We sell toys through our own web shop and want a small radio-controlled tracked stunt car for children from eight up.
It is an impulse gift: a cheap product, where one return eats the profit on several sales.

1. 100,000 cars a year.
2. At most 140 x 120 x 75 mm with anything movable folded down, and 350 g with cells, to ship in our small parcel box.
3. It drives both ways, steers, and spins on the spot, on hard floors and on carpet with pile up to 4 mm. At least 6 km/h on a hard floor with fresh cells.
4. It runs on AA cells (IEC R6: up to 14.5 mm across, 49.2 to 50.5 mm long), an hour of play a set. Cells put in backwards must do no harm.
5. After most landings on its back it should get going again without being picked up.
6. Children lift it by whatever sticks out. Such a part takes a jerk of twice the car's weight. Pulled harder, it may come off, but unbroken, and must go back on by hand.
7. It survives tumbles from a 0.5 m sofa onto a hard floor.
8. It obeys our 2.4 GHz hand controller (ordered separately) at 20 m, and stops when the signal is lost.
9. A red light at the rear, and an off switch that the floor can't knock.
10. It passes EN 71-1 and EN IEC 62115: cells behind a cover that needs a tool and leaves no loose screw, and no gaps that trap fingers.
11. In a thumbnail picture it reads as a car with a body, not a bare chassis.
12. Customers can change a track at home without tools, so that we post a spare and take nothing back.

The maker will be a contract toy factory. Such firms mould, blow and cast, stamp, turn and bend metal, print, sew and fill circuit boards, and buy motors, fixings and electrical parts from catalogues.

# The design

## What a 306 g stunt car has to withstand

I size for 306 g, a weight of 3.0 N.

- **Spin on the spot.** With a friction of 1 and wheels 63 mm apart, the scrub is 3.0 N x 31.5 mm = 95 N mm. Tracks 90 mm apart must each push 95 / 90 = 1.05 N. At a 20 mm radius that is 21 mN m a drive wheel.
- **Full grip straight ahead.** 1.5 N x 20 mm = 30 mN m a wheel.
- **Lifted with a jerk.** 2 x 3.0 N, so 6 N.
- **Fall from the sofa.** 3.0 N x 0.5 m = 1.5 J, perhaps on one wheel.

## Layout

| Choice | Taken | Alternative | Why it loses |
|---|---|---|---|
| Steering | A motor for each track | One motor with a clutch or brake for each track | The tracks can't run in opposite directions, so no spin on the spot |
| Getting up again | Tail lever, clicked up by hand as a prop | Car that runs either way up | The tracks must stand above the body and hide it from the side, but the car has to read as one with a body (need 11) |
| | | Motor-driven arm | A third motor, gearing and motor bridge in a cheap toy |
| Cells | Four side by side in the belly | Two by two | The stack reaches 35 mm above the floor and takes the board's place at 29 mm |
| Front axle | Two stubs on the chassis | Steel axle right through | At 21 mm height, a 3 mm axle cuts into the cells, whose tops reach 20.8 mm |
| Gearing | Two stages | One stage of 12.6:1 | With a 10-tooth pinion the wheel has 126 teeth and is 63 mm across; the car's wheel is 41 mm |

## Two motors in a 65 mm hull

The gear cases stand with their inner faces 30 mm apart. Two 25 mm motors can't lie end to end there, so they lie across the tail, side by side, with axes 18 mm apart along the car. Their 15.1 mm flats face each other. One unit, turned round, serves both sides.

Each motor is a 130 type: 6 V, 16,000 rpm free, 4.6 mN m stalled. The stages are 10:30 and 10:42, module 0.5, together 12.6:1.

- **Speed.** At 0.9 mN m the motor turns at 16,000 x (1 - 0.9/4.6) = 12,870 rpm and the wheel at 1,021. A turn lays down 12 lugs, 125 mm, which makes 7.7 km/h. Losses in cells and wiring should bring that to about 7.0.
- **Torque.** The driver limits each motor to 1.1 A, or 3.0 mN m. At 85% efficiency the wheel gets 3.0 x 12.6 x 0.85 = 32 mN m, against 21 for the spin and 30 for full grip.
- **Teeth.** 32 mN m / 10.5 mm = 3.1 N on a 3.6 mm face. With a form factor of 0.3 that is 3.1 / (3.6 x 0.5 x 0.3) = 6 MPa, which is light for nylon and acetal.
- **Bearings.** Plain greased bores. The outer one runs on into the wheel and ends 6.4 mm short of the track's middle, which keeps the overhang small.

## Rims that are sprockets

Each wheel is two screwed halves with 12 spikes on each rim. The spikes stand between the overhanging lugs of a soft band, and a blade behind each spike guides the band's edge. The band runs on a keel along its inside, which is moulded 0.5 mm smaller in radius than the rims. That stretch replaces a tensioner, and the track is meant to go on by hand.

## A lever that lets go before it breaks

The lever is hinged at the nose, lies on the roof, and clicks in at 0 and at 40 degrees. The click holds about 4 N at the tail by estimate, more than the car's weight.

At 45 degrees the nose meets the deck only about 4 mm ahead of the hinge. A jerk of 6 N at 120 mm then makes 6 x 120 / 4 = 180 N at the hinge. A pin would pass that on until something broke. Instead, two fins snap 0.85 mm deep over coned trunnions. Pulled harder, they should climb the cones and let the lever off whole.

## Cells, switch and wiring

Ribs at both ends of each cell take its knocks, and springs take up the differences in length. The door has two hooks and a captive screw. The switch knob ends flush with the belly, in a finger dish.

The board carries the receiver, two motor bridges, resettable fuses and a MOSFET against reversed cells. Its leads stay inside the hull and cross no joint. The cells' plug is a larger series than the rest, so it fits only its own socket. The aerial is 31 mm of wire under the roof.

## Pieces and processes

At 100,000 a year every plastic piece earns its own injection mould. That asks for even walls, mostly 1.1 to 1.3 mm, and for 0.6 to 1 degree of draft on most faces.

| Pieces | Material | Process and what it asks |
|---|---|---|
| Shell, chassis | ABS | Moulded, parted at axle height. The shell's side openings are notches open to the seam; the chassis needs slides for its screw holes |
| Cell door, switch clamp, motor cradles, side blocks, inner wheel halves | ABS | Moulded; the side blocks need slides |
| Tail lever | PC-ABS, for toughness | Moulded, slides for the hinge holes |
| Hinge foot | Acetal, for its springy fingers | Moulded, slides for trunnions and studs |
| Gear cases and covers, cluster gears, outer wheel halves | PA6 | Moulded |
| Pinions, output gears with shafts | Acetal, to run on PA6 | Moulded |
| Tracks | TPE | Moulded in their running shape |
| Cell contacts | Stainless spring steel 301, plated | Stamped from 0.15 mm strip |
| Board | FR4 | Etched and populated |
| Motors, switch, lamp, cell springs, gear pins, connectors, screws | | Bought |

## Assembly and service

1. Press the sprung contacts into the chassis; fit switch, clamp and lamp.
2. Build each drive unit on the bench, lower it into the chassis and screw it from the side.
3. Fit the board, its plugs and the side blocks.
4. Screw the hinge foot to the shell, the shell to the chassis from below, and snap on the lever.
5. Fit the wheels, stretch on the tracks, put in the cells and close the door.

Tracks and lever are meant to come off without tools. Four screws open the hull.

## Check against the brief

1. **Volume:** met; all pieces but the board are moulded, stamped or bought. Cost: not costed; the factory must price pieces and moulds before release.
2. **Size:** met, 124 x 109 x 68 mm with the lever down, and 125 x 109 x 70 with the taller lugs of point 7, within 140 x 120 x 75. **Mass:** my first allowance was 255 g; the pieces add up to about 293 g, and the taller lugs add some 13 g (96 lugs x 60 mm² x 2.2 mm), which makes the 306 g that I size for, still under 350. The thicker stubs and larger side blocks come on top; once they are drawn, mass and loads must be added up again. To be weighed.
3. **Driving:** the torque suffices for the spin. 7.0 to 7.7 km/h by calculation, to be tested. The belly clears the floor by 5 mm, and by 7 mm on the taller lugs; carpet to be tested. A hard spin draws about 0.8 A a motor, and the controller rests a motor after 10 s above 0.6 A, so long spins are cut short.
4. **Cells:** the bay's 14.6 mm pitch takes cells 14.5 mm across. The ribs stand 49.6 mm apart, for a cell of up to 50.5 - 1 = 49.5 mm without its nub. A mould's tolerance can eat that 0.1 mm, so the ribs at the minus ends must move back. A whole set put in backwards is blocked. A single reversed cell could be charged by the other three, and leak or burst, if it made contact. So each plus tongue stands back behind the ribs, which stop a flat end 0.5 mm short of it but let a nub, at least 1 mm high, press it in by 0.5 mm or more. A tongue bent out by 1.9 mm, to follow a sliding cell, would reach 0.75 mm past the ribs. Ours presses with only about 0.5 mm x 2 N/mm = 1 N, and a hard knock can part it from a cell for a moment. Contact under knocks, and the gap with reversed cells of several makes, are to be tested. An hour at 0.7 A on average needs 0.7 Ah; to be tested.
5. **Getting up:** missed, and to be tested. It works only if the lever was clicked up before the run. With a click that holds, I expect about two landings in three to succeed; in the others the car stays standing on its flat tail. With the lever down it balances on its back with the tracks in the air. That misses the need, and a motor-driven arm is dear: may we leave it to the child to click the lever up before each run? A weight that lands on the lever counts at least double, 2 x 3.0 = 6 N against the click's 4 N, and would fold it. So the click must hold well over 6 N, yet still give way to a child's hand. A click of 8 N takes 8 x 120 / 15.3 = 63 N at the studs, and the fins pass the same studs when the lever is pressed back on, so the click has to be worked out for both.
6. **Jerk:** not shown. By estimate the lever lets go at about 7 N (6.3 to 10.4 with friction), a thin margin over 6 N, so the cones have to be worked out for a surer hold. Pressing the lever back takes about 50 N, which may need an adult. The hinge foot's single screw lies 8 mm from its heel and the hinge 16.6 mm, so 180 N at the hinge pulls on the screw with about 180 x 16.6 / 8 = 370 N. A release at 10.4 N makes that 312 N and about 650 N, and surer cones make it more, so the screw's hold in the foot must be worked out with them. All to be tested.
7. **Falls:** missed by calculation, and to be tested. An idler stub should begin to yield near 270 N. If one stub takes all 1.5 J, it needs at least 1.5 / 270 = 5.6 mm of give, and the track is 3 mm thick. This is the first place to look for damage. Of those 3 mm only 0.8 can be crushed before the 2.2 mm spikes strike the floor, so the lugs must stand 2.2 mm taller. The whole car then rides 2.2 mm higher, and the lugs' shape has to be worked out anew so that the spikes still pass between them as the wheels turn. Even with 3 mm of lug crushed, the stub meets 1.5 J / 3 mm = 500 N on average and, as the force builds up from nothing, about 1,000 N at its peak, so stubs and collars must be thickened to bear at least that peak, and the idlers' hubs widened to suit. The drive shafts can meet the same blow and must be checked for it.
8. **Radio:** reach and stopping to be tested.
9. **Light and switch:** met; a red LED faces back from the tail, and the knob ends flush with the belly, 5 mm above the floor.
10. **Safety:** missed at the tracks; the door needs a screwdriver, and its screw's 2.3 mm thread can't drop back through the 2 mm hole; its hold against a pull is to be tested. The side blocks leave 1.3 mm to the spikes, but 6 mm under the upper run and about 5 mm over the lower one; to be tested with the finger probe. Such gaps can admit a 5 mm rod, a small finger's size, so the side blocks must reach further toward both runs and the wheels until no gap there takes the rod; the track mustn't rub on them. The rims' stretch may pull the arched upper run flat, up to 1.7 mm lower than it is moulded, so it must first be worked out where both runs lie. The gaps between lever and shell must be worked out for the same rod, at every angle of the lever.
11. **Looks:** met; the roof stands 10 mm above the tracks, or 8 mm with the taller lugs.
12. **Track change:** to be tested. No screw holds the track, but a hand must stretch it over spikes that stand 2.2 mm above the rims. The larger side blocks leave no room for a finger under it, so it must be tried with them in place.

One risk for the factory: the motor and lamp plugs are alike and can be swapped, so each car needs a drive test before packing.

I still have to draw the stiffer click, the surer cones, the taller lugs, the thicker stubs, the larger side blocks and the cell ribs set back; the model below lacks them. No mould should be ordered until all six are in and the sums left open above are done.

design.py (build123d, millimetres) builds the pieces and their assembly, and ends with product, the parts list, where each made piece names the folder of its shop programs. Its other words: bodies: what moves as one, the first standing still; joins: how the copies of a body hold; joints: a tree, each at 0 in the pose drawn; holds_by: the pair that keeps a setting, or hand, or load; stops: copies that meet at the end of a range; couples: gears, screws, belts and cables; followers: pushed along until they touch; rolls: how it runs on the floor; cables: drawn only; order: each copy with the way it comes from, and how far; show: about six seconds of the product at work; along: threaded on before the wire is fixed; in_place: wound, tied or threaded where it sits; limbs: a latch, tab or flap that bends as part of its piece; yearly: how many are made in a year; spec: the ratings, loads, sizes and flows of such a product; turn: leaves its place by turning; drives: what moves each axis. Part 1 of 3:

FILE: design.py
"""Radio-controlled tracked stunt car: x forward, y to the left, z up."""

import math
from functools import cache
from itertools import accumulate

from build123d import *


# ---- Axes
WHEELBASE = 63
AXLE_X = WHEELBASE / 2
AXLE_Z = 21
TRACK_Y = 45
HINGE_X, HINGE_Z = 43.8, 28.3  # the tail lever's axis
LEVER_LIFT, STOP_X, STOP_Z, STOP_TILT = 45, 47.7, 23.55, 9  # at full lift its nose meets the deck here
LEVER_PROP = 40  # it clicks in at this lift, and with a stiffer click should then tip an overturned car onto its tracks, unless that stands on its flat tail

# ---- Mouldings and their screws
WALL = 1.3
DRAFT, LEAST_DRAFT = 1, 0.6
SLOPE = math.tan(math.radians(DRAFT))
SCREW_D, HEAD_D, HEAD_H = 2.3, 4.4, 1.9  # self-tapping screws for plastics
PILOT_D, CLEAR_D, BOSS_D, WELL_D = 1.8, 2.6, 5, 4.9  # pilot, clearance hole, boss, well for a head
FLANGE_D, FLANGE_T = 7, 0.6  # washer head of the hub screws
NECK_D, NECK_L, CAPTIVE_D = 1.7, 2.4, 2  # the door's captive screw, and the hole that its thread is driven through
PIN_D, PIN_SEAT, PIN_FREE, PIN_FLOAT = 2, 2.05, 2.15, 0.4  # ISO 2338 pins, their seats, the bores that turn on them and their end float
LEAD_IN = 0.4

# ---- Hull
SEAM_Z = AXLE_Z
HULL_Y = 32.5
BELLY_Z = 5
FLOOR_Z = BELLY_Z + WALL
# The shoulder round the hull, from tail to nose: x and y at the seam, the heading of its section, then inset and height of its outer and its inner edge
SHOULDER = [
    (-61.2, 0, 0, 0.6, 23.8, 7.5, 29.5),
    (-60.7, 11, -4, 0.6, 23.8, 7.5, 29.7),
    (-59.2, 20, -20, 0.9, 25, 7.5, 31.5),
    (-56.3, 26.3, -40, 1.8, 29, 7.5, 34),
    (-50.5, 30.4, -64, 1.9, 33.8, 8, 36.8),
    (-41.5, 32.6, -84, 1.4, 37, 9, 39),
    (-30, 33.6, -90, 1.6, 39, 10, 40.5),
    (-16, 34, -90, 1.9, 40.9, 9, 42),
    (2, 34, -90, 2.1, 43.8, 7.5, 45),
    (15, 33.3, -94, 1.7, 44.4, 6.8, 45.7),
    (25.5, 31.2, -103, 1.3, 42.2, 6.3, 43.7),
    (35, 28.2, -110, 1.1, 37.7, 6.4, 39.3),
    (43.3, 24.2, -118, 0.8, 31.8, 6.5, 33.5),
    (48.8, 20.4, -125, 0.6, 26.7, 6.4, 29.2),
    (52, 15.8, -135, 0.5, 23.2, 5.2, 26),
    (53.2, 8.5, -168, 0.5, 22.8, 2.6, 25),
    (53.4, 0, -180, 0.5, 22.8, 2.6, 25),
]
TAIL_X, NOSE_X = SHOULDER[0][0], SHOULDER[-1][0]
VALLEY_WALL = (3, 6.5)  # inward and down from the shoulder's inner edge
DECK = [(-64, 22), (-56, 23.8), (-46, 31), (-32, 37.5), (-16, 40.6), (0, 41.5), (12, 40.6), (22, 37.8), (32, 33), (38, 29), (42, 25.7), (46, 23.8), (50, 23.5), (56, 23.5)]  # x and z of the valley's floor
# The tower: x at the seam, lean of the section, half width at the seam and at the eaves, height
TOWER = [(-58.7, 0.27, 18.5, 16.4, 52.6), (-57.7, 0.27, 22, 19.1, 53.8), (-54.6, 0.25, 25, 21, 54.5), (-46, 0.15, 26, 21.6, 54.6), (-36, 0.05, 26, 21.6, 54.6), (-25, 0, 26, 21, 54.2), (-14, 0, 26, 17.5, 52), (0, 0, 24, 12, 49), (12, 0, 19, 8.5, 45), (22, 0, 14, 7, 39.5), (29, 0, 11, 6, 32)]
TOWER_R = 3.5
# The drums that reach out to the wheels: x and radius at the hull's side; x, y and radius at the inner end, and the angle of that end in plan
DRUMS = [(-35.5, 15.4, -39, 25, 15, 0), (31.2, 13.3, 34.7, 24.5, 12.4, -24)]
ARCH_X, ARCH_Y, ARCH_Z = 7, 28.9, 44.2  # x to each side of the rear axle
ARCH_A, ARCH_B = 8.6, 6.2  # half width and rise
RIB_PITCH, RIB_R, RIB_Z = 7.5, 1.3, 46
PANEL = [(0.9, 23.2), (16, 23.2), (13.4, 49.5), (0.9, 49.5)]  # y and z of a raised rear panel
PANEL_H = 1.5
# The chassis below the seam: height, and how far tail, side and nose stand back
BILGE = [(SEAM_Z, 0, 0, 0), (17.5, 0.4, 0.1, 0.6), (13, 1.3, 0.25, 2.4), (9, 2.6, 0.45, 5.2), (6.3, 4.2, 0.9, 8.2), (BELLY_Z, 6, 1.9, 11)]
# The scoops under tail and nose: x, z and half width at the top, x and half width at the belly
TAIL_SCOOP = (-58.4, 15.5, 14.6, -49.6, 23)
NOSE_SCOOP = (51.2, 17.6, 11.2, 40.9, 22)
CHIN = [(19, 52, 10), (14.5, 51.4, 8.7), (11.2, 49.8, 7.7), (BELLY_Z, 41.8, 6)]  # z, x of its front, half width
HULL_SCREWS = [(x, s * y) for x, y in ((-50, 24), (42.7, 20.3)) for s in (-1, 1)]
TUBE_D = 7.2  # round the wells of those screws
STUB_D, STUB_TIP_D, STUB_TIP_L, STUB_FLOAT, STUB_PILOT = 9, 6, 2.6, 0.3, 11.5  # the idlers' stubs
COLLAR_D, COLLAR_SLOT, GUSSET_L = 12.4, 3.8, 10  # they carry the stubs into the wheels, and are tied to the cell bay's roof
LAMP_D, LAMP_FLANGE_D, LAMP_L = 3, 3.8, 5.2  # 3 mm LED
LAMP_X = TAIL_X + LAMP_L - 0.2
REST_X, REST_Z = -36, 55.2  # where the lever lies on the roof

# ---- Tail lever: x; height of the crown; y and z of the trough, the rail and the edge; y and z of the keel and the groove underneath
LEVER = [
    (-73, 68.4, 14, 68, 18.2, 67.5, 20.6, 65.9, 14, 66.4, 18.2, 66),
    (-67, 67.4, 14, 67.1, 18, 66.8, 20.7, 65, 14, 65.5, 18, 65),
    (-62.5, 66.3, 14, 66, 17.8, 66.1, 20.8, 64, 14, 64.1, 18, 63.9),
    (-57.5, 62.2, 14, 61.9, 17.4, 65.2, 20.8, 62.8, 15, 59.2, 18.1, 62),
    (-52.5, 58.2, 14, 57.4, 17.2, 64.2, 20.7, 61.6, 16, 55.4, 18.1, 60.4),
    (-46, 59.2, 14, 57, 17, 62.7, 20.4, 60.2, 16.2, 55.3, 18, 59),
    (-35, 59.8, 13.7, 56.8, 16.4, 60.1, 19.8, 57.7, 14.7, 55.3, 17.4, 57),
    (-22, 59.3, 13.1, 56.2, 15.6, 57.3, 18.7, 55.1, 13, 54.6, 16.4, 54.8),
    (-10, 58.3, 12.5, 54.7, 14.9, 54.8, 17.6, 52.8, 12, 53.2, 15.3, 52.7),
    (2, 56.4, 11.9, 52.6, 14.1, 52.1, 16.5, 50.1, 11.2, 51.2, 14.2, 50.2),
    (14, 53.3, 11.1, 49.6, 13.3, 48.8, 15.5, 46.8, 10.3, 48.2, 13.2, 46.8),
    (24, 49.4, 10.3, 45.7, 12.5, 44.8, 14.6, 42.9, 9.4, 44.2, 12.4, 42.8),
    (32, 45, 9.6, 41.4, 11.8, 40.4, 13.8, 38.7, 8.7, 39.7, 11.6, 38.4),
    (38, 40.9, 8.7, 37.7, 10.8, 36.7, 12.8, 35.1, 7.9, 35.9, 10.6, 34.7),
    (44, 35.8, 7.4, 33.7, 9.3, 32.9, 11.2, 31.4, 6.7, 31.8, 9.1, 30.9),
    (52, 27.4, 4.9, 27.2, 6.6, 27, 8.4, 26.2, 4.6, 25.2, 6.6, 25.1),
]
SKIRT_X, SKIRT = 30, 1.3  # ahead of the teeth the edge reaches further out and down
LEVER_TAIL, LEVER_NOSE = -70.3, 50.4
WINDOW = [(-63, 0), (-63, 5), (-61.6, 12.8), (-56.5, 13.9), (-52.8, 11), (-52, 4), (-52, 0)]
TEETH = [(11.3, 15.2, 44.2, 1.8), (17.6, 14.6, 41.8, 2.8), (24, 13.9, 39.4, 3.4)]  # x, y, z and length of each tip
# The hinge: two fins under the lever snap over the coned trunnions of a foot. Forced on against its stop, the lever climbs the cones and comes off whole
EYE_R, EYE_D, FIN_Y, FIN_T = 3.2, 3, 5.2, 1.4
FIN_BACK, FIN_TIE, FIN_END = 25.4, 1.1, 8  # the wall that ties the fins, and where they run out as ribs
FIN_NOSE_X, FIN_NOSE_Z, FIN_LEAVES = 49.3, 27.6, -62  # from this angle on their eyes the fins run on into the nose, and back its stop
FOOT_Y, FOOT_Z, FOOT_H, FOOT_BACK, FOOT_SOLE = 4.9, 26.6, 9, 27.2, 1.2
FOOT_SCREW_X, FOOT_PILOT, FOOT_PEG_X, FOOT_PEG_D, FOOT_SEAT = 35.2, 8, 29.6, 2, 2
FOOT_WEB = (FOOT_SCREW_X - 1, FOOT_SCREW_X + 1.4)  # the wall across the foot that its ears stand out from
EAR_R, EAR_T, TRUNNION_D, TRUNNION_L, TRUNNION_CONE, TRUNNION_BEVEL = 2.3, 2, 3.1, 1.15, 30, 34
# The detent: a coned stud on each of the foot's two fingers lies in a hole of a fin while the lever is down, and under the fin's edge while it is up
FINGER_T, FINGER_FRONT, STUD_R, STUD_ANGLE = 1.3, 33.2, 15.3, 151.5
STUD_D, STUD_L, STUD_CONE, STUD_HOLE = 2.6, 0.8, 35, 2.4
WELL_Y, WELL_Z = 7.3, 24.8  # the fins dip into the deck on both sides of the foot
NOSE_RIB_YS = (5.4, 8.6)  # under the shell's nose

# ---- Wheels, tracks and side blocks
SPIKES = 12
SPIKE_STEP = 360 / SPIKES
SPIN_RIGHT, SPIN_LEFT = 9, 6
TRACK_R, TRACK_STRETCH = 18, 0.5  # the track's inner face as moulded, and how far the rims stretch it
RIM_R, SPIKE_R, DISH_R = TRACK_R + TRACK_STRETCH, 20.7, 15.3
WHEEL_HALF, WHEEL_WALL, RIM_DRAFT = 8.9, 1.2, 0.2
DISH = [(DISH_R, WHEEL_HALF), (12.3, 6.3), (8.2, 6.3), (5.2, WHEEL_HALF + 0.2)]  # radius and height
DISH_BLEND = 3.5
POCKETS, POCKET_Z, POCKET_R = 6, 3.6, 1
POCKET = [(7.6, 1.8), (12, 3.5), (14.6, 3.5)]  # radius and half width
HUB_D, HUB_BORE, HUB_END = 11.6, 7.5, -5.9
DRIVE_SEAT, IDLER_SEAT = 1.3, 4.9  # where the hub screws bear
HEX_AF = 7.5  # of the drive shaft
GATE_R, GATE_GROOVE_W, GATE_GROOVE_DEEP = 2.3, 1.2, 0.2  # the gate's stub on the shaft's end lies in a groove of the wheel's socket
WEB_Z, BACK_R, WHEEL_SCREW_R = -4.3, 16.6, 11.3  # web and recess of the inner half, and the circle of its two screws
WEB_WINDOW_R, WEB_WINDOW_W, WEB_WINDOW_ARC, WEB_WINDOW_ANGLE = 10.9, 7, 30, 52
LUGS = 2 * SPIKES
TRACK_T = AXLE_Z - TRACK_R
TRACK_RISE = 2.2  # of the upper run
BAND_HALF = 6.2
BAND = [(-RIM_DRAFT, 0), (-0.15, 0.8), (0.65, 1.8), (0.75, BAND_HALF), (1.55, BAND_HALF), (2.2, 2.6), (2.75, 0.45), (TRACK_T, 0.3)]  # height over the inner face, half width; it runs on a keel
LUG = [(0.1, 3.45, 0.55, 2.95), (5.8, 3.35, 0.6, 2.9), (8, 3.3, 0.65, 2.85), (9, 3.1, 0.85, 2.7), (9.5, 2.6, 1.25, 2.3)]  # from the middle, half length, underside, top
BLOCK_L, BLOCK_H, BLOCK_OUT, BLOCK_BEVEL = 25.4, 28.4, 21.8, 2.8
BLOCK_FLANK_R, BLOCK_FLANK_BEVEL, BLOCK_CORNER_R = 22, 1, 1.6
BLOCK_WALL = 1.1  # of its face and flanks
SCOOP_D, SCOOP_PITCH, SCOOP_Z, SCOOP_DEEP = 4.6, 8.6, 12.2, 3
TAB_W, TAB_IN, TAB_T = 15, 10.5, WALL - 0.15  # the block's tab, and its thickness at the screws
TAB_Z = AXLE_Z + (BLOCK_H - WALL - TAB_T) / 2
DOVETAIL_NECK, DOVETAIL_HEAD, DOVETAIL_DEEP, DOVETAIL_PLAY = 7.2, 9.4, 1.5, 0.15  # it holds the block's lower edge
BLOCK_SCREWS = [(x, HULL_Y - 7) for x in (-4.2, 4.2)]

# ---- Drive unit: x forward on the right side and backward on the left, and y up, from the rear axle, z out from the car's middle
MODULE, SHIFT, BACKLASH = 0.5, 0.45, 0.12  # the backlash comes off the large gears
PULL_IN = 0.05  # the centres lie so much closer, for the bearings' play opens them under load
PINION_TEETH, CLUSTER_TEETH, OUTPUT_TEETH = 10, 30, 42  # the cluster's small gear has the pinion's teeth
STAGE_1, STAGE_2 = CLUSTER_TEETH / PINION_TEETH, OUTPUT_TEETH / PINION_TEETH
CENTRES_1, CENTRES_2 = (MODULE * (PINION_TEETH + n) / 2 - PULL_IN for n in (CLUSTER_TEETH, OUTPUT_TEETH))
MOTOR_AT = (9, 14)
MOTOR_FAR = math.hypot(*MOTOR_AT)
CLUSTER_ANGLE = math.degrees(math.atan2(MOTOR_AT[1], MOTOR_AT[0]) + math.acos((CENTRES_2**2 + MOTOR_FAR**2 - CENTRES_1**2) / (2 * CENTRES_2 * MOTOR_FAR)))
CLUSTER_AT = (CENTRES_2 * math.cos(math.radians(CLUSTER_ANGLE)), CENTRES_2 * math.sin(math.radians(CLUSTER_ANGLE)))
CASE_Z, CASE_SPLIT, CASE_TOP, CASE_WALL = 15, 22, 26.6, 1.2
CASE_HALF, CASE_LOW, CASE_HIGH, CASE_STEP = 13.7, -13.1, 23.2, 17.9
CASE_SCREWS = [(s * (CASE_HALF - 2.6), CASE_HIGH - 2.6) for s in (-1, 1)]
MOUNT_SCREWS = [(s * (CASE_HALF - 2.6), CASE_LOW + 2.6) for s in (-1, 1)]
MOUNT_Y = 29  # face of the chassis pads that the unit is drawn against
SADDLE_PITCH, SADDLE_TOP = 12, 16  # two ribs of the chassis that the unit stands in
DOWELS, DOWEL_D, DOWEL_L = [(s * 10.9, 7.6) for s in (-1, 1)], 2, 2  # they place the cover on the case
SHAFT_D, INNER_D, SHAFT_BORE, SHAFT_PLAY, BEARING_D = 9, 8, 5.4, 0.2, 11.8  # outer and inner journal
GEAR_FLOAT = 0.15  # at each end
PINION_Z, PINION_W, PINION_BORE, PINION_HUB_D = 17, 4.2, 1.98, 3.9
CLUSTER_Z, CLUSTER_W = 17.2, 3
OUTPUT_Z, OUTPUT_W = 21.2, 3.6
GEAR_PIN_Z, GEAR_PIN_L = 13.6, 14
MOTOR_D, MOTOR_FLATS, MOTOR_L, MOTOR_CAP, MOTOR_TABS = 20.1, 15.1, 25, 5, 3  # 130-size motor
MOTOR_SHAFT_D, MOTOR_SHAFT_L, MOTOR_BOSS_D, MOTOR_BOSS_H, MOTOR_TAB_X = 2, 9, 6.1, 1.6, 6.6
KNURL_D, KNURL_L, KNURL_RIDGES = 2.2, 3.5, 12  # on the motor's shaft
MOTOR_RPM, MOTOR_TORQUE, MOTOR_STALL, GEAR_EFFICIENCY = 16000, 0.0009, 0.0046, 0.85
IDLE_AMPS, RUN_AMPS, STALL_AMPS, LIMIT_AMPS = 0.15, 0.35, 1.6, 1.1  # of a motor, and what its driver lets through
CRADLE_GAP, CRADLE_EAR, CRADLE_WALL = 6, 14, 1.05  # its flange off the case, its screws from the motor's axis
CRADLE_WINDOW, CRADLE_PIP = 10.4, 0.3  # it passes a rear boss of up to 10; the pips crush to suit the can's length

# ---- Cells, switch and board
CELL_D, CELL_L, CELL_PIP, CELL_PITCH = 14.3, 50.3, 1.2, 14.6  # IEC R6 (AA), 49.2 to 50.5 long
CELL_X, CELL_Z = 11.3, FLOOR_Z + CELL_PITCH / 2
CELL_YS = [CELL_PITCH * (k - 1.5) for k in range(4)]
BAY_L, BAY_W, BAY_TOP = 51, 58.8, 21.1
BAY_END, CONTACT_BACK = 28.5, 27  # outside of the end walls and back of the contacts, from the bay's middle
CELL_STOP = 24.8  # from the bay's middle to the ribs at both ends of each cell, which take its knocks
CELL_PLUS = CELL_STOP + CELL_PIP - 0.05  # its spring holds each cell against the rib at its plus end
ROOF_Z = BAY_TOP + 1.1
CONTACT_T, CONTACT_W, CONTACT_H, CONTACT_R = 0.15, 10.4, 12.6, 1
TONGUE_W, TONGUE_NARROW, TONGUE_GAP, TONGUE_ROOT = 7, 2.4, 0.6, 1.2  # the tapered tongue at each plus pole
TONGUE_RISE, TONGUE_BACK, TONGUE_TIP = 7, 30, 0.8
TONGUE_PRELOAD = 5  # degrees that it stands out further when free: 0.65 mm, so that it stays 0.5 behind the ribs, which stop the flat end of a reversed cell
SPRING_WIRE, SPRING_BASE, SPRING_TOP, SPRING_FREE = 0.55, 8.2, 4.4, 7.5  # conical spring at each minus pole: 1.45 N/mm, 5.5 to 7.5 N
SPRING_FITTED = CONTACT_BACK - CONTACT_T - (CELL_L - CELL_PLUS)
TAG_W, TAG_H, TAG_HOLE = 3, 19.5, 1.3  # solder tag of an end contact
DOOR_SCREW_X, DOOR_CUP_Z, DOOR_CUP_D = 43.2, 12, 7
HOOK_Y, HOOK_W, HOOK_SLOT = 9.5, 10, 3.4  # the door's hooks
DOOR_RIB_T, DOOR_RIB_H = 1.1, 4.2  # between the cells
SWITCH_X = -48.8
SWITCH_L, SWITCH_W, SWITCH_H, SWITCH_TRAVEL, SWITCH_PIN_PITCH = 12.7, 6.9, 7, 4, 4.7
KNOB_L, KNOB_W, KNOB_H = 4, 3, 5
SWITCH_Z = BELLY_Z + KNOB_H  # the knob ends flush with the belly
FINGER_DISH_W, FINGER_DISH_X = 16, -43.5  # round the knob, open to the tail
CLAMP_Z, CLAMP_SCREW_Y, CLAMP_L, CLAMP_W, CLAMP_T = SWITCH_Z + SWITCH_H, 9.4, 25.2, 8.4, 1.8
BOARD_X, BOARD_Z, BOARD_L, BOARD_W, BOARD_T, BOARD_R = 5.7, 28.7, 34, 38, 1, 1.5
BOARD_HOLES = [(-7.5, -15.8), (13.5, 15)]  # the board rests on two more posts across from these
PH, XH = (2, 5.9, 4.5, 6, 8), (2.5, 7.4, 5.75, 7, 9.8)  # JST PH and XH, two poles: pitch, length, width, height of the socket and of its plug
PH_SOCKETS = {name: (-13.3, 7.4 * (k - 1.5)) for k, name in enumerate(("left motor", "lamp", "right motor"))}
SOCKETS = {**PH_SOCKETS, "cells": (-13.9, 11.4)}
AERIAL_AT = (15.5, -17)


def eased(rows, count, by=1):
    """Rows at even steps of their first `by` sizes, on curves through the given rows that never overshoot them."""
    steps = [math.dist(a[:by], b[:by]) for a, b in zip(rows, rows[1:])]
    rates = [[(v - u) / h for u, v in zip(a, b)] for a, b, h in zip(rows, rows[1:], steps)]
    slopes = [rates[0], *([2 * p * q / (p + q) if p * q > 0 else 0 for p, q in zip(a, b)] for a, b in zip(rates, rates[1:])), rates[-1]]
    starts, out = [0, *accumulate(steps)], []
    for i in range(count):
        s = i * starts[-1] / (count - 1)
        k = max(j for j in range(len(steps)) if starts[j] <= s)
        t, h = (s - starts[k]) / steps[k], steps[k]
        out.append([(1 + 2 * t) * (1 - t) ** 2 * a + t * (1 - t) ** 2 * h * p + t * t * (3 - 2 * t) * b + t * t * (t - 1) * h * q for a, b, p, q in zip(rows[k], rows[k + 1], slopes[k], slopes[k + 1])])
    return out


def spline(poles, degree=2):
    spans = len(poles) - degree
    return Edge.make_bspline(poles, [0] * degree + list(range(spans + 1)) + [spans] * degree, degree)


def blended(corners, blend):
    """One smooth edge along a polyline; each corner is rounded over `blend` to both sides."""
    corners = [Vector(c) for c in corners]
    poles = [corners[0]]
    for a, b, c in zip(corners, corners[1:], corners[2:]):
        poles += [b + (a - b) * min(blend / (a - b).length, 0.33), b, b + (c - b) * min(blend / (c - b).length, 0.33)]
    return spline(poles + [corners[-1]])


def closed(edge, *corners):
    """A wire of that edge and straight lines back to its start."""
    way = [edge @ 1, *map(Vector, corners), edge @ 0]
    return Wire([edge, *(Edge.make_line(a, b) for a, b in zip(way, way[1:]))])


def polar(r, angle):
    return r * math.cos(math.radians(angle)), r * math.sin(math.radians(angle))


def peg(at, way, d, length, draft=DRAFT):
    """A round boss or core pin: d across at `at`, narrowing along `way`."""
    plane = Plane(at, z_dir=way)
    return Solid.make_cone(d / 2, d / 2 - length * math.tan(math.radians(draft)), length, plane) if draft else Solid.make_cylinder(d / 2, length, plane)


def post(x, y, z0, z1, d, draft=DRAFT):
    """An upright peg, d across at z0 and narrowing toward z1."""
    return peg((x, y, z0), (0, 0, z1 - z0), d, abs(z1 - z0), draft)


def pilot(x, y, z0, z1):
    """The cored hole for a self-tapping screw, with its mouth at z0."""
    return post(x, y, z0, z1, PILOT_D, LEAST_DRAFT)


def lead_in(x, y, z, way, d):
    """The chamfer at the mouth of a bore that runs up (1) or down (-1) from z."""
    return post(x, y, z, z + way * (LEAD_IN + 0.1), d + 2 * LEAD_IN, 45)


def pad(xs, ys, z0, z1, draft=DRAFT, r=0.0):
    """A block between two x and two y at z0, narrowing toward z1, with corners of radius r."""
    face, way = Face.make_rect(abs(xs[1] - xs[0]), abs(ys[1] - ys[0])), (0, 0, abs(z1 - z0))
    face = face.fillet_2d(r, face.vertices()) if r else face
    return Plane((sum(xs) / 2, sum(ys) / 2, z0), (1, 0, 0), (0, 0, z1 - z0)) * (Solid.extrude_taper(face, way, draft) if draft else Solid.extrude(face, way))


def about(middle, size):
    return middle - size / 2, middle + size / 2


def prism(corners, way):
    return Solid.extrude(Face(Wire.make_polygon(corners)), way)


# ---- The hull's form. With a wall, each function gives the room inside instead.


def across(row, inward, z):
    x, y = polar(inward, row[2])
    return Vector(row[0] + x, row[1] + y, z)


def plan(z, inward, tail=0.0, nose=0.0):
    """The hull's outline at the seam in eight stretches, set at height z, with each row moved inward by inward(row), and shortened at the tail and the nose."""
    left = [across(r, inward(r), z) for r in eased(SHOULDER, 25, 2)]
    left = [Vector(p.X + tail * max(p.X / left[0].X, 0) ** 2 - nose * max(p.X / left[-1].X, 0) ** 2, p.Y, z) for p in left]
    once = left + [Vector(p.X, -p.Y, z) for p in left[-2:0:-1]]
    ring, steps = 2 * once, len(once) // 8
    way = lambda k: (ring[k + 1] - ring[k - 1]) / 2
    return Wire([Edge.make_spline(ring[k : k + steps + 1], [way(k), way(k + steps)], parameters=list(range(steps + 1)), scale=False) for k in range(steps // 2, len(once), steps)])


def flanks(wall, side):
    """What lies between the hull's flat sides, above (1) or below (-1) the seam."""
    high = 50 if side > 0 else SEAM_Z - BELLY_Z - wall
    return prism([(-100, s * (HULL_Y - wall - SLOPE * h), SEAM_Z + side * h) for s, h in ((1, -wall / 2), (1, high), (-1, high), (-1, -wall / 2))], (200, 0, 0))


def drums(wall):
    left = []
    for x0, r0, x1, y1, r1, angle in DRUMS:
        way = Vector(x1 - x0, y1 - HULL_Y, 0)
        cone = Solid.make_cone(2 * r0 - r1 - wall, 2 * r1 - r0 - wall, 3 * way.length, Plane(Vector(x0, HULL_Y, AXLE_Z) - way, (0, 0, -1), way))
        left.append(cone.split(Plane((x1, y1 - wall, 0), z_dir=(*polar(1, 90 + angle), 0))))
    return left + [drum.mirror(Plane.XZ) for drum in left]


def shoulder(wall):
    sections, foot = [], SEAM_Z - 6
    flip = lambda r, heading: (r[0], -r[1], heading - r[2], *r[3:])
    for row in eased([flip(SHOULDER[1], 0), *SHOULDER, flip(SHOULDER[-2], -360)], 41, 2):
        a, za, b, zb = row[3:]
        toe = a * (foot - SEAM_Z) / (za - SEAM_Z)
        if wall:
            narrow = max(a + 1.8 * wall + 1.6 - b, 0)  # where the shoulder is narrow, its room is lower
            toe, a, za, b, zb = toe + wall, a + wall, za - 1.1 * wall, b - 0.8 * wall + narrow, zb - 1.2 * wall - 0.9 * narrow
        down = 1 - 0.2 * wall
        corners = [(toe, foot), (a, za), (b, zb), (b + down * VALLEY_WALL[0], zb - down * VALLEY_WALL[1]), (b + VALLEY_WALL[0] + 1, foot)]
        sections.append(closed(blended([across(row, *c) for c in corners], 1.3)))
    left = Solid.make_loft(sections).split(Plane.XZ, Keep.BOTTOM)
    return left.fuse(left.mirror(Plane.XZ))


def deck(wall):
    line = Edge.make_spline([(x, -50, z - 1.15 * wall) for x, z in DECK])
    profile = Solid.extrude(Face(closed(line, (DECK[-1][0], -50, 10), (DECK[0][0], -50, 10))), (0, 100, 0))
    return profile & Solid.extrude(Face(plan(SEAM_Z - 5, lambda r: max((r[3] + r[5]) / 2 + 0.4 * wall, r[3] + wall + 1.2))), (0, 0, 40))


def tower(wall):
    sections, foot = [], SEAM_Z - 4
    for k, (x, lean, low, high, top) in enumerate(TOWER):
        x, low, high, top = x + wall * (1.05, 0.8, 0.4, 0)[min(k, 3)], low - 1.05 * wall, high - 1.05 * wall, top - 1.1 * wall
        corners = [(x + lean * (z - SEAM_Z), y, z) for y, z in ((-low, foot), (-high, top), (high, top), (low, foot))]
        sections.append(closed(blended(corners, TOWER_R - wall / 2)))
    return Solid.make_loft(sections[:3], ruled=True).fuse(Solid.make_loft(sections[2:]))  # its rear corners are cut off in two facets


def arches(wall):
    """The twin bulges in each flank of the tower, which make room for the gear cases."""
    a, b, out, foot = ARCH_A - wall, ARCH_B - wall, ARCH_Y - wall, SEAM_Z + 5 - ARCH_Z
    left = [(ARCH_X + a + 0.4, foot), (ARCH_X + a, 0), (ARCH_X + a - 0.1, 0.75 * b), (ARCH_X + 0.3 * a, b), (ARCH_X - 0.3 * a, b), (1.2, 0.58 * b)]
    outline = closed(spline([(-AXLE_X + x, -out, ARCH_Z + z) for x, z in left + [(-x, z) for x, z in left[::-1]]]))
    with BuildPart() as part:
        extrude(Face(outline), 2 * out, dir=(0, 1, 0))
        for s in (1, -1):
            split(bisect_by=Plane((0, s * out, ARCH_Z - 12), z_dir=(0, s, 2 * SLOPE)), keep=Keep.BOTTOM)
        if not wall:
            fillet([e for e in part.edges() if abs(e.center().Y) > out - 2 and e.center().Z > ARCH_Z], 1.1)
            for x, top in ((-RIB_PITCH, RIB_Z), (0, RIB_Z - 1.2), (RIB_PITCH, RIB_Z)):
                for s in (1, -1):
                    with BuildSketch(Plane.XZ.offset(-s * (out - 0.6)).shift_origin((x - AXLE_X, s * (out - 0.6), top))):
                        with BuildLine():
                            tip = CenterArc((0, 0), RIB_R - 0.3, 0, 90)
                            Polyline(tip @ 1, (0, -11), (RIB_R + 0.3, -11), tip @ 0)
                        make_face()
                    revolve(axis=Axis((x - AXLE_X, s * (out - 0.6), 0), (0, 0, 1)))
    return part.part


def panels(wall):
    """The two raised panels of the rear face."""
    x, lean = TOWER[0][:2]
    out = []
    for s in (1, -1):
        wires = []
        for high, edge in ((-0.6, -0.3), (0.7 * PANEL_H, 0.7), (PANEL_H, 1.6)):
            edge, high = edge + 0.9 * wall, high - 1.05 * wall
            wire = Wire.make_polygon([(x + lean * (z - SEAM_Z) - high, s * (y + (edge if y < 5 else -edge)), z) for y, z in ((y, z - (edge if z > 30 else 2.5 * wall)) for y, z in PANEL)])
            wires.append(wire.fillet_2d(3 - edge / 2, wire.vertices().sort_by(Axis.Z)[-2:]))
        out.append(Solid.make_loft(wires, ruled=True))
    return out


@cache
def upper_hull(wall=0.0):
    return shoulder(wall).fuse(deck(wall), tower(wall), arches(wall), *drums(wall), *panels(wall)) & flanks(wall, 1)


def scoop(sizes, wall):
    """The hollow under the tail or the nose."""
    x0, z0, y0, x1, y1 = sizes
    out, low = math.copysign(1, x0), BELLY_Z - 2
    x_at = lambda z: x1 + (x0 - x1) * (z - BELLY_Z) / (z0 - BELLY_Z) - out * 1.25 * wall
    y_at = lambda z: y1 + (y0 - y1) * (z - BELLY_Z) / (z0 - BELLY_Z) + 1.4 * wall
    return prism([(x_at(z), s * y_at(z), z) for s, z in ((1, low), (1, z0 + wall), (-1, z0 + wall), (-1, low))], (out * 20, 0, 0))


def chin(wall):
    """The prow in the front scoop."""
    rows = [*CHIN[:-1], (BELLY_Z + wall, *CHIN[-1][1:])]
    wires = [Wire.make_polygon([(AXLE_X, y + 4 - wall, z), (x - wall, y - wall, z), (x - wall, wall - y, z), (AXLE_X, wall - y - 4, z)]) for z, x, y in rows]
    return Solid.make_loft([w.fillet_2d(2.8 - wall, w.vertices().sort_by(Axis.X)[-2:]) for w in wires], ruled=bool(wall))


@cache
def lower_hull(wall=0.0):
    bilge = Solid.make_loft([plan(z, lambda row: side + wall, tail, nose) for z, tail, side, nose in [(SEAM_Z + 3, 0, 0, 0), *BILGE]])
    return (bilge.fuse(*drums(wall)) & flanks(wall, -1)).cut(scoop(TAIL_SCOOP, wall), scoop(NOSE_SCOOP, wall)).fuse(chin(wall))


def lamp_cheeks(side):
    """Two ribs above (1) or below (-1) the seam that hold the lamp by its flange."""
    return [pad((TAIL_X, LAMP_X + 1.3), (s * 1.1, s * 3.2), SEAM_Z + side * 15, SEAM_Z, LEAST_DRAFT) for s in (-1, 1)]


def lamp_seat():
    """Bore, flange groove and the way for the leads, half in the shell and half in the chassis."""
    return [peg((TAIL_X - 2, 0, SEAM_Z), (1, 0, 0), LAMP_D + 0.1, LAMP_L + 4.5, 0), peg((LAMP_X - 1.1, 0, SEAM_Z), (1, 0, 0), LAMP_FLANGE_D + 0.2, 1.2, 0)]


def notch(x, d, side, ys):
    """A U-shaped notch in a side wall, open toward the seam."""
    return [peg((x, ys[0], SEAM_Z), (0, 1, 0), d, ys[1] - ys[0], 0), pad(about(x, d), ys, SEAM_Z - side, SEAM_Z, 0)]


BOTH_WALLS = [(HULL_Y - 4, HULL_Y + 2), (-HULL_Y - 2, 4 - HULL_Y)]


# ---- Shell


@cache
def shell_outside():
    plinth = pad((FOOT_BACK - 0.3, HINGE_X + 2), about(0, 2 * FOOT_Y - 0.1), WELL_Z - 1, FOOT_Z)  # the hinge foot's seat
    well = pad((FIN_BACK - 0.9, HINGE_X + 1), about(0, 2 * WELL_Y), WELL_Z + 15, WELL_Z).cut(plinth)
    return upper_hull().cut(well).fuse(post(REST_X, 0, REST_Z - 1.5, REST_Z, 6, 20))


@cache
def shell_hollow():
    with BuildPart() as hollow:
        add(upper_hull(WALL))
        for x, y in HULL_SCREWS:
            add(post(x, y, SEAM_Z + 20, SEAM_Z, BOSS_D + 0.4, LEAST_DRAFT), mode=Mode.SUBTRACT)
        add(pad((FIN_BACK - 0.9 - WALL, HINGE_X + 1), about(0, 2 * (WELL_Y + WALL)), WELL_Z + 15, WELL_Z - WALL), mode=Mode.SUBTRACT)  # round the fins' well
        for y in (s * y for y in NOSE_RIB_YS for s in (-1, 1)):  # ribs from the seat to the nose bear the lever's stop
            add([pad((x, NOSE_X), about(y, 1.5), FOOT_Z + 8, z, LEAST_DRAFT) for x, z in ((FIN_BACK, ROOF_Z + 0.4), (BAY_X[1] + 0.4, SEAM_Z + 0.2))], mode=Mode.SUBTRACT)
        add(lamp_cheeks(1), mode=Mode.SUBTRACT)
    return hollow.part


def shell_openings():
    pilots = [pilot(x, y, SEAM_Z - 0.5, SEAM_Z + (8.7 if x > 0 else 11)) for x, y in HULL_SCREWS]
    axles = [n for x, d in ((-AXLE_X, BEARING_D + 0.3), (AXLE_X, COLLAR_D + 0.3)) for ys in BOTH_WALLS for n in notch(x, d, 1, ys)]
    tabs = [pad(about(0, TAB_W + 1), ys, SEAM_Z - 0.5, TAB_Z + WALL + 0.3) for ys in BOTH_WALLS]
    under_foot = pad((FOOT_BACK + 1, FOOT_SCREW_X + FLANGE_D / 2 + 0.4), about(0, FLANGE_D + 0.5), WELL_Z - WALL - 0.5, FOOT_Z - FOOT_SEAT, r=1)
    foot_holes = [post(x, 0, FOOT_Z - FOOT_SEAT - 0.5, FOOT_Z, d, 0) for x, d in ((FOOT_SCREW_X, CLEAR_D), (FOOT_PEG_X, FOOT_PEG_D + 0.15))]
    return [*pilots, *axles, *tabs, *lamp_seat(), under_foot, *foot_holes]


def make_shell():
    with BuildPart() as shell:
        add(shell_outside())
        add(shell_hollow(), mode=Mode.SUBTRACT)
        add(shell_openings(), mode=Mode.SUBTRACT)
    return shell.part


# ---- Chassis

BOARD_SCREWS = [(BOARD_X + x, y) for x, y in BOARD_HOLES]
TAB_SCREWS = [(x, s * y) for s in (-1, 1) for x, y in BLOCK_SCREWS]
CLAMP_SCREWS = [(SWITCH_X, s * CLAMP_SCREW_Y) for s in (-1, 1)]
STUB_END = TRACK_Y + IDLER_SEAT + STUB_FLOAT
STUB_ROOT = TRACK_Y + HUB_END - STUB_FLOAT
BAY_X = about(CELL_X, 2 * BAY_END)
# The contacts: the end of the bay (-1 rear, 1 front), y of the middle, width
CONTACTS = [(1, -CELL_PITCH, CELL_PITCH + CONTACT_W), (1, CELL_PITCH, CELL_PITCH + CONTACT_W), (-1, 0, CELL_PITCH + CONTACT_W), (-1, CELL_YS[0], CONTACT_W), (-1, CELL_YS[3], CONTACT_W)]


def beside(s, x, out=0.0):
    """A frame at axle height on side s, with y up and z pointing outward."""
    return Plane((x, s * out, AXLE_Z), (-s, 0, 0), (0, s, 0)).location


def dovetail(play, y):
    """The section at height y of the tongue on a side block's bottom wall; with play, that of its groove in the chassis."""
    neck, head = DOVETAIL_NECK / 2 + play, DOVETAIL_HEAD / 2 + play
    right = [(neck, 0.5), (neck, 0), (head, -DOVETAIL_DEEP), (head, -DOVETAIL_DEEP - play)] if play else [(neck, 0), (head, -DOVETAIL_DEEP)]
    return Wire.make_polygon([(x, y, z) for x, z in right + [(-x, z) for x, z in right[::-1]]])


def finger_dish(wall):
    """The hollow in the belly that the switch's knob stands in, or grown by a wall, its back."""
    return pad((SWITCH_X - 10, FINGER_DISH_X + wall), about(0, FINGER_DISH_W + 2 * wall), BELLY_Z, SWITCH_Z - WALL + wall, 10, 3 + wall)


def saddle(x, s):
    """A rib that a drive unit stands on, and whose horn keeps it upright against its pads until it is screwed fast."""
    horn, seat = CASE_Z - 0.1, AXLE_Z + CASE_LOW - 0.05
    side = [(horn - 2.8, BELLY_Z), (horn - 2.3, SADDLE_TOP), (horn - 0.9, SADDLE_TOP), (horn - 0.1, SADDLE_TOP - 1.4), (horn, seat), (CASE_SPLIT + 2, seat), (CASE_SPLIT + 2.2, BELLY_Z)]
    return prism([(x - 1, s * y, z) for y, z in side], (2, 0, 0)) & pad(about(x, 1.4), about(0, 2 * HULL_Y), BELLY_Z, SADDLE_TOP + 1, LEAST_DRAFT)


def stub():
    """An idler's axle along z, from the cell bay's wall: collar, journal and tip."""
    collar, r, tip, step = COLLAR_D / 2, STUB_D / 2, STUB_TIP_D / 2, STUB_END - STUB_TIP_L
    narrow = r - (step - STUB_ROOT) * math.tan(math.radians(LEAST_DRAFT))
    with BuildPart() as axle:
        with BuildSketch(Plane.XZ) as profile:
            Polygon((0, BAY_W / 2 - 0.8), (collar, BAY_W / 2 - 0.6), (collar, STUB_ROOT - 0.1), (r, STUB_ROOT), (narrow, step - 0.5), (narrow - 0.4, step - 0.1), (tip, step), (tip, STUB_END - 0.3), (tip - 0.3, STUB_END), (0, STUB_END), align=None)
            fillet(profile.vertices().sort_by_distance((r, STUB_ROOT))[0], 0.6)
        revolve(axis=Axis.Z)
    return axle.part


def gusset(x, s):
    """A rib from a stub's collar down to the cell bay's roof."""
    end, top = BAY_W / 2 - 0.3, AXLE_Z + 0.4 * COLLAR_D
    return prism([(x - 1, s * y, z) for y, z in ((end, ROOF_Z - 0.3), (end, top), (end - 1, top), (end - GUSSET_L, ROOF_Z - 0.3))], (2, 0, 0)) & pad(about(x, 1.3), about(0, 2 * HULL_Y), ROOF_Z - 1, top + 1)


def chassis_fittings():
    """All that stands inside the hull below the seam, and the cell bay's roof."""
    out = [pad(about(CELL_X, 2 * BAY_END + 0.3), about(0, BAY_W + 5.2), BELLY_Z + 1, SEAM_Z, LEAST_DRAFT) & flanks(WALL / 2, -1), pad(BAY_X, about(0, BAY_W), SEAM_Z, ROOF_Z)]  # the cell bay and its roof
    out += [post(x, y, BELLY_Z - 1, SEAM_Z, TUBE_D + 0.4, LEAST_DRAFT) for x, y in HULL_SCREWS]
    out += [post(DOOR_SCREW_X, 0, BELLY_Z, DOOR_CUP_Z + WALL, DOOR_CUP_D + 2.8), post(DOOR_SCREW_X, 0, DOOR_CUP_Z, DOOR_CUP_Z + 8.5, BOSS_D + 0.3)]
    out += [pad((BAY_X[1] - 1, DOOR_SCREW_X), about(0, 3), DOOR_CUP_Z, DOOR_CUP_Z + 8)]  # ties that boss to the bay
    out += [pad(about(SWITCH_X, SWITCH_W + 3.4), about(0, SWITCH_L + 3.4), BELLY_Z, CLAMP_Z - 2)]
    out += [finger_dish(WALL), *(post(x, y, BELLY_Z, CLAMP_Z, BOSS_D + 0.3) for x, y in CLAMP_SCREWS)]
    out += lamp_cheeks(-1)
    for s in (-1, 1):
        for x, _ in MOUNT_SCREWS:
            out.append(prism([(x - AXLE_X + u, s * MOUNT_Y, z) for u, z in ((-3.2, BELLY_Z), (3.2, BELLY_Z), (2.9, SEAM_Z + CASE_LOW + 5.5), (-2.9, SEAM_Z + CASE_LOW + 5.5))], (0, s * (HULL_Y - 0.7 - MOUNT_Y), 0)))
        out += [saddle(x, s) for x in about(-AXLE_X, SADDLE_PITCH)]
    return out


@cache
def chassis_outside():
    with BuildPart() as body:
        add(lower_hull())
        add(pad(about(CELL_X, 2 * BAY_END + 0.8), about(0, BAY_W + 4.2), SEAM_Z - 4, BELLY_Z, r=4))  # the cell bay fills out the front corners
        add(pad(BAY_X, about(0, BAY_W), SEAM_Z, ROOF_Z))
        for x, y in TAB_SCREWS:
            add(post(x, y, ROOF_Z, TAB_Z, BOSS_D + 0.3))
        for x, y in BOARD_SCREWS:
            add([post(x, y, ROOF_Z, BOARD_Z, BOSS_D + 0.2), post(x, -y, ROOF_Z, BOARD_Z, 2.6)])
        for x, y in HULL_SCREWS:
            collar = post(x, y, SEAM_Z, SEAM_Z + 1.2, TUBE_D + 0.3).cut(post(x, y, SEAM_Z + 1.2, SEAM_Z, BOSS_D + 0.8, 8))
            add(collar.split(Plane((x, y, 0), z_dir=(-x, -3 * y, 0))))  # half collars centre the shell by its bosses
        for s in (-1, 1):
            add([beside(s, AXLE_X) * stub(), *(gusset(x, s) for x in about(AXLE_X, COLLAR_SLOT + 1.6))])
    return body.part


@cache
def chassis_hollow():
    return lower_hull(WALL).cut(*chassis_fittings(), pad((-80, 80), (-50, 50), SEAM_Z, SEAM_Z + 2, 0))


def chassis_top_openings():
    """Pilots, pockets and notches that open upward."""
    out = [pilot(x, y, z, z - deep) for places, z, deep in ((TAB_SCREWS, TAB_Z, 9.5), (BOARD_SCREWS, BOARD_Z, 5.6), (CLAMP_SCREWS, CLAMP_Z, 8.2)) for x, y in places]
    out += [n for ys in BOTH_WALLS for n in notch(-AXLE_X, BEARING_D + 0.3, -1, ys)] + lamp_seat()
    out += [pad(about(AXLE_X, COLLAR_SLOT + 0.2), (s * (BAY_W / 2 + 1.1), s * (STUB_ROOT - 1.6)), AXLE_Z + COLLAR_D / 2 + 0.5, AXLE_Z - 2, r=1) for s in (-1, 1)]  # the stubs' collars are cored from above
    groove = Solid.make_loft([dovetail(DOVETAIL_PLAY, -BLOCK_H / 2 - DOVETAIL_PLAY), dovetail(DOVETAIL_PLAY + BLOCK_H / 2 * SLOPE, 0)], ruled=True)
    out += [beside(s, 0, HULL_Y) * groove for s in (-1, 1)]
    out += [pad(about(SWITCH_X, SWITCH_W + 0.35), about(0, SWITCH_L + 0.35), CLAMP_Z - 1, SWITCH_Z, LEAST_DRAFT)]
    out += [pad(about(CELL_X - CONTACT_BACK + 1, 2.4), about(y, TAG_W + 0.8), ROOF_Z, FLOOR_Z + CONTACT_H + 0.2, LEAST_DRAFT) for y in CELL_YS[::3]]  # slits for the solder tags
    return out


def chassis_bottom_openings():
    """The cell bay, the seat of its door and the screws' wells."""
    with BuildPart() as bay:
        section = [(BAY_W / 2 + 0.15, BELLY_Z), (BAY_W / 2, BAY_TOP - 3), (BAY_W / 2 - 2.1, BAY_TOP)]
        add(prism([(CELL_X - BAY_END, y, z) for y, z in section + [(-y, z) for y, z in section[::-1]]], (2 * BAY_END, 0, 0)))
        add(pad(about(CELL_X, BAY_L + 0.3), about(0, 2 * BAY_W), BELLY_Z, BAY_TOP, LEAST_DRAFT), mode=Mode.INTERSECT)
        for k in (-1, 0, 1):
            add(pad(about(CELL_X, BAY_L - 10), about(k * CELL_PITCH, 1.5), BAY_TOP, CELL_Z + 4.4, LEAST_DRAFT), mode=Mode.SUBTRACT)  # ribs between the cells
        for end, y, wide in CONTACTS:
            back = CELL_X + end * CONTACT_BACK
            add(pad((back + end * 0.15, back - end * (CONTACT_T + 0.3)), about(y, wide + 0.08), BELLY_Z, FLOOR_Z + CONTACT_H + 0.2, LEAST_DRAFT))
            add(pad((back - end * 0.1, back - end * 3), about(y, wide - 1.8), BELLY_Z, BAY_TOP, LEAST_DRAFT))
        for k, y in enumerate(CELL_YS):  # a stop for each end of each cell, in the bay's upper half, so that the cell swings in under it
            for end in (-1, 1):
                add(pad((CELL_X + end * CELL_STOP, CELL_X + end * (BAY_L / 2 + 0.6)), about(y - end * (-1) ** k * 5.4, 1.6), BAY_TOP, CELL_Z + 1, LEAST_DRAFT), mode=Mode.SUBTRACT)
        add(pad((BAY_X[0] + 0.2, BAY_X[1] - 0.6), about(0, BAY_W + 0.7), BELLY_Z, FLOOR_Z, 0, 2.6))  # the door's seat
        add(post(DOOR_SCREW_X, 0, BELLY_Z, DOOR_CUP_Z, DOOR_CUP_D + 0.5))
        add(pad((BAY_X[1] - 1, DOOR_SCREW_X), about(0, DOOR_CUP_D - 0.5), BELLY_Z, FLOOR_Z, 0))
        add(pad((CELL_X, DOOR_SCREW_X), about(0, DOOR_RIB_T + 0.7), BELLY_Z, FLOOR_Z + DOOR_RIB_H + 0.3))  # passes the door's middle rib
        add(pilot(DOOR_SCREW_X, 0, DOOR_CUP_Z, DOOR_CUP_Z + 7.3))
        for s in (-1, 1):
            add(pad((BAY_X[0] - HOOK_SLOT, BAY_X[0] + 0.3), about(s * HOOK_Y, HOOK_W + 0.6), BELLY_Z, FLOOR_Z, 0))
    out = [bay.part, finger_dish(0), pad(about(SWITCH_X, KNOB_W + 1), about(0, KNOB_L + SWITCH_TRAVEL + 1), SWITCH_Z - 2, SWITCH_Z, 0)]
    for x, y in HULL_SCREWS:
        out += [post(x, y, BELLY_Z, SEAM_Z - WALL, WELL_D + 0.2, LEAST_DRAFT), post(x, y, SEAM_Z - WALL, SEAM_Z, CLEAR_D, 0)]
    return out

def chassis_side_holes(s, reach=STUB_END):
    """The stub's pilot and the holes of the drive unit's screws on one side, drawn out to y = reach."""
    out = [peg((AXLE_X, s * reach, AXLE_Z), (0, -s, 0), PILOT_D + 2 * (reach - STUB_END) * math.tan(math.radians(LEAST_DRAFT)), reach - STUB_END + STUB_PILOT, LEAST_DRAFT)]
    for x, z in MOUNT_SCREWS:
        out += [peg((x - AXLE_X, s * MOUNT_Y, AXLE_Z + z), (0, s, 0), CLEAR_D, 1.6, 0), peg((x - AXLE_X, s * (MOUNT_Y + WALL), AXLE_Z + z), (0, s, 0), WELL_D, reach - MOUNT_Y - WALL, 0)]
    return out


def make_chassis():
    with BuildPart() as chassis:
        add(chassis_outside())
        add(chassis_hollow(), mode=Mode.SUBTRACT)
        add(chassis_top_openings(), mode=Mode.SUBTRACT)
        add(chassis_bottom_openings(), mode=Mode.SUBTRACT)
        add(chassis_side_holes(1) + chassis_side_holes(-1), mode=Mode.SUBTRACT)
    return chassis.part


def door_rib(y, rear, front, high):
    """A rib along the door's inside, with sloping ends."""
    side = [(rear, FLOOR_Z - 0.3), (rear + high, FLOOR_Z + high), (front - high, FLOOR_Z + high), (front, FLOOR_Z - 0.3)]
    return prism([(x, y - 1, z) for x, z in side], (0, 2, 0)) & pad((rear - 1, front + 1), about(y, DOOR_RIB_T + 0.05), FLOOR_Z - 0.5, FLOOR_Z + high + 1, LEAST_DRAFT)


def make_door():
    back, front = BAY_X[0] + 0.4, BAY_X[1] - 0.8
    with BuildPart() as door:
        add(pad((back, front), about(0, BAY_W + 0.3), BELLY_Z, FLOOR_Z, r=2.4))
        add(pad((front - 1, DOOR_SCREW_X), about(0, DOOR_CUP_D - 1), BELLY_Z, FLOOR_Z))
        add(post(DOOR_SCREW_X, 0, BELLY_Z, DOOR_CUP_Z, DOOR_CUP_D))
        rear, end = about(CELL_X, BAY_L - 1)
        add(door_rib(0, rear, DOOR_SCREW_X + DOOR_RIB_H / 2, DOOR_RIB_H))  # it runs on into the cup as the neck's gusset
        add([door_rib(s * y, rear, end, high) for s in (-1, 1) for y, high in ((CELL_PITCH, DOOR_RIB_H), (2 * CELL_PITCH - 0.7, DOOR_RIB_H - 1.4))])
        add([post(DOOR_SCREW_X, 0, BELLY_Z, DOOR_CUP_Z - WALL, WELL_D - 0.1), post(DOOR_SCREW_X, 0, BELLY_Z, DOOR_CUP_Z, CAPTIVE_D, 0)], mode=Mode.SUBTRACT)
        split(bisect_by=Plane((CHIN[-1][1], 0, BELLY_Z), z_dir=(BELLY_Z - CHIN[-2][0], 0, CHIN[-2][1] - CHIN[-1][1])))  # flush with the prow
        for s in (-1, 1):  # hooks that reach over the chassis floor
            with BuildSketch(Plane.XZ.offset(-s * HOOK_Y).shift_origin((back, s * HOOK_Y, BELLY_Z))):
                edge = -HOOK_SLOT - 0.4
                Polygon((0.5, 0), (0.5, WALL), (-0.9, WALL), (-2.3, 2 * WALL + 0.1), (edge - 1.9, 2 * WALL + 0.1), (edge - 2, WALL + 0.5), (edge - 1.4, WALL + 0.1), (edge + 0.5, WALL + 0.1), (-1.9, 0), align=None)
            extrude(amount=HOOK_W / 2, both=True)
    return door.part


def make_clamp():
    with BuildPart() as clamp:
        with BuildSketch():
            RectangleRounded(CLAMP_W, CLAMP_L, 3)
        extrude(amount=CLAMP_T, taper=DRAFT)
        with BuildSketch():
            RectangleRounded(2.4, 2 * SWITCH_PIN_PITCH + 2, 0.5)
            with Locations((0, -CLAMP_SCREW_Y), (0, CLAMP_SCREW_Y)):
                Circle(CLEAR_D / 2)
        extrude(amount=CLAMP_T, mode=Mode.SUBTRACT)
    return clamp.part


# ---- Tail lever and its hinge


@cache
def lever_form(depth):
    """All that lies under the lever's top (depth 0), its underside (1) or a face between them."""
    sections = []
    rows = eased(LEVER, 33)
    rows[1:-1] = [[(u + 2 * v + w) / 4 for u, v, w in zip(*three)] for three in zip(rows, rows[1:], rows[2:])]  # evened out
    for x, crown, yt, zt, yr, zr, ye, ze, yk, zk, yg, zg in rows:
        dip, thick = crown - zt, 1.6 + 0.5 * max(x / LEVER_NOSE, 0)
        top = [(0.45 * yt, crown), (0.8 * yt, crown - 0.55 * dip), (yt - 0.4, zt), (yt + 0.4, zt), (yr - 0.5, zr + 0.1), (yr + 1.2, zr), (ye, ze + 0.9), (ye + 2.2, ze - 2.2)]
        under = [(0.43 * yt, crown - thick), (0.75 * yt, crown - 0.55 * dip - thick), (yk - 0.8, zk), (yk + 0.4, zk), (yg - 0.4, zg), (yg + 0.8, zg), (ye - 0.2, ze - 0.3), (ye + 2.4, ze - 4.3)]
        half = [(a + (c - a) * depth, b + (d - b) * depth) for (a, b), (c, d) in zip(top, under)]
        poles = [(x, -y, z) for y, z in half[::-1]] + [(x, y, z) for y, z in half]
        sections.append(closed(spline(poles), (x, half[-1][0], 15), (x, -half[-1][0], 15)))
    return Solid.make_loft(sections)


def mirrored_outline(left, stretches):
    """A smooth outline in plan from the poles of its left half, as an upright prism."""
    line = spline([(x, y, 20) for x, y in left] + [(x, -y, 20) for x, y in left[-2::-1]])
    return Solid.extrude(Face(Wire([line.trim(k / stretches, (k + 1) / stretches) for k in range(stretches)])), (0, 0, 55))


def lever_plan():
    skirt = lambda x: SKIRT * (x > SKIRT_X) * min((LEVER_NOSE - x) / 19, 1)
    edge = [(r[0], r[6] + skirt(r[0])) for r in eased(LEVER, 51) if LEVER_TAIL + 6 < r[0] < LEVER_NOSE - 4]
    return mirrored_outline([(LEVER_TAIL, 0), (LEVER_TAIL, 7), (LEVER_TAIL + 1.3, 15), (LEVER_TAIL + 3.6, 20.5), *edge, (LEVER_NOSE - 2.2, 9.2), (LEVER_NOSE - 0.5, 6), (LEVER_NOSE, 2.5), (LEVER_NOSE, 0)], 10)


STUD_X, STUD_Z = HINGE_X + polar(STUD_R, STUD_ANGLE)[0], HINGE_Z + polar(STUD_R, STUD_ANGLE)[1]
FIN_LOW = HINGE_Z + polar(STUD_R, STUD_ANGLE + LEVER_PROP)[1] + STUD_D / 2 - (FIN_Y - FOOT_Y) * math.tan(math.radians(STUD_CONE))  # the edge that the studs prop


def lever_teeth():
    with BuildPart() as teeth:
        for s in (1, -1):
            for x, y, z, long in TEETH:
                with BuildSketch(Plane((x, s * (y - 0.9), z), z_dir=(0.3, 0, 1))):
                    RectangleRounded(long, 1.3, 0.4)
                with BuildSketch(Plane((x + 0.2, s * (y - 1), z + 4.2), z_dir=(0.38, 0, 1))):
                    RectangleRounded(long + 3.4, 1.9, 0.4)
                loft(ruled=True)
    return teeth.solids()


def lever_fins():
    """Two fins with the hinge's eyes, tied at the back; they run on as ribs and stiffen the blade's neck."""
    foot, top, lean = HINGE_Z - EYE_R, 55, math.tan(math.radians(LEAST_DRAFT))
    grow = (top - foot) * lean
    with BuildPart() as fins:
        with BuildSketch(Plane.XZ):
            with Locations((HINGE_X, HINGE_Z)):
                Circle(EYE_R)
            ahead, up = polar(EYE_R, FIN_LEAVES)
            Polygon((HINGE_X, FIN_LOW), (HINGE_X + ahead, HINGE_Z + up), (FIN_NOSE_X, FIN_NOSE_Z), (FIN_NOSE_X + 0.5, top), (FIN_END, top), (FIN_END, 53), (FIN_BACK - 0.2, 42.5), (FIN_BACK, FIN_LOW), align=None)
        extrude(amount=WELL_Y, both=True)
        add(pad((0, NOSE_X), about(0, 2 * (FIN_Y + FIN_T + grow)), top, foot, LEAST_DRAFT), mode=Mode.INTERSECT)
        add(pad((FIN_BACK + FIN_TIE, NOSE_X), about(0, 2 * FIN_Y), foot, top, LEAST_DRAFT), mode=Mode.SUBTRACT)
        add(pad((0, FIN_BACK + 0.1), about(0, 2 * FIN_Y), foot, top, LEAST_DRAFT), mode=Mode.SUBTRACT)
        add(lever_form(0.5), mode=Mode.INTERSECT)
    return fins.part


def fin_holes(s, reach=WELL_Y):
    """The eye and the detent's hole in one fin, drawn out to y = reach."""
    return [peg((x, s * FOOT_Y, z), (0, s, 0), d, reach - FOOT_Y, 0) for x, z, d in ((HINGE_X, HINGE_Z, EYE_D), (STUD_X, STUD_Z, STUD_HOLE))]


def lever_stop():
    """What is cut from under the nose, so that its tip meets the deck at full lift."""
    return Pos(HINGE_X, 0, HINGE_Z) * Rot(0, -LEVER_LIFT, 0) * Pos(STOP_X - HINGE_X, 0, STOP_Z - HINGE_Z) * Rot(0, STOP_TILT, 0) * pad(about(0, 8), about(0, 24), 0, -3, 0)


def make_lever():
    with BuildPart() as lever:
        add(lever_form(0))
        add(lever_plan(), mode=Mode.INTERSECT)
        add([lever_form(1), mirrored_outline(WINDOW, 4)], mode=Mode.SUBTRACT)
        add([*lever_teeth(), lever_fins(), post(REST_X, 0, REST_Z + 3.6, REST_Z, 2.6, 2)])  # the post lies on the roof
        add([*fin_holes(1), *fin_holes(-1), lever_stop()], mode=Mode.SUBTRACT)
    return lever.part
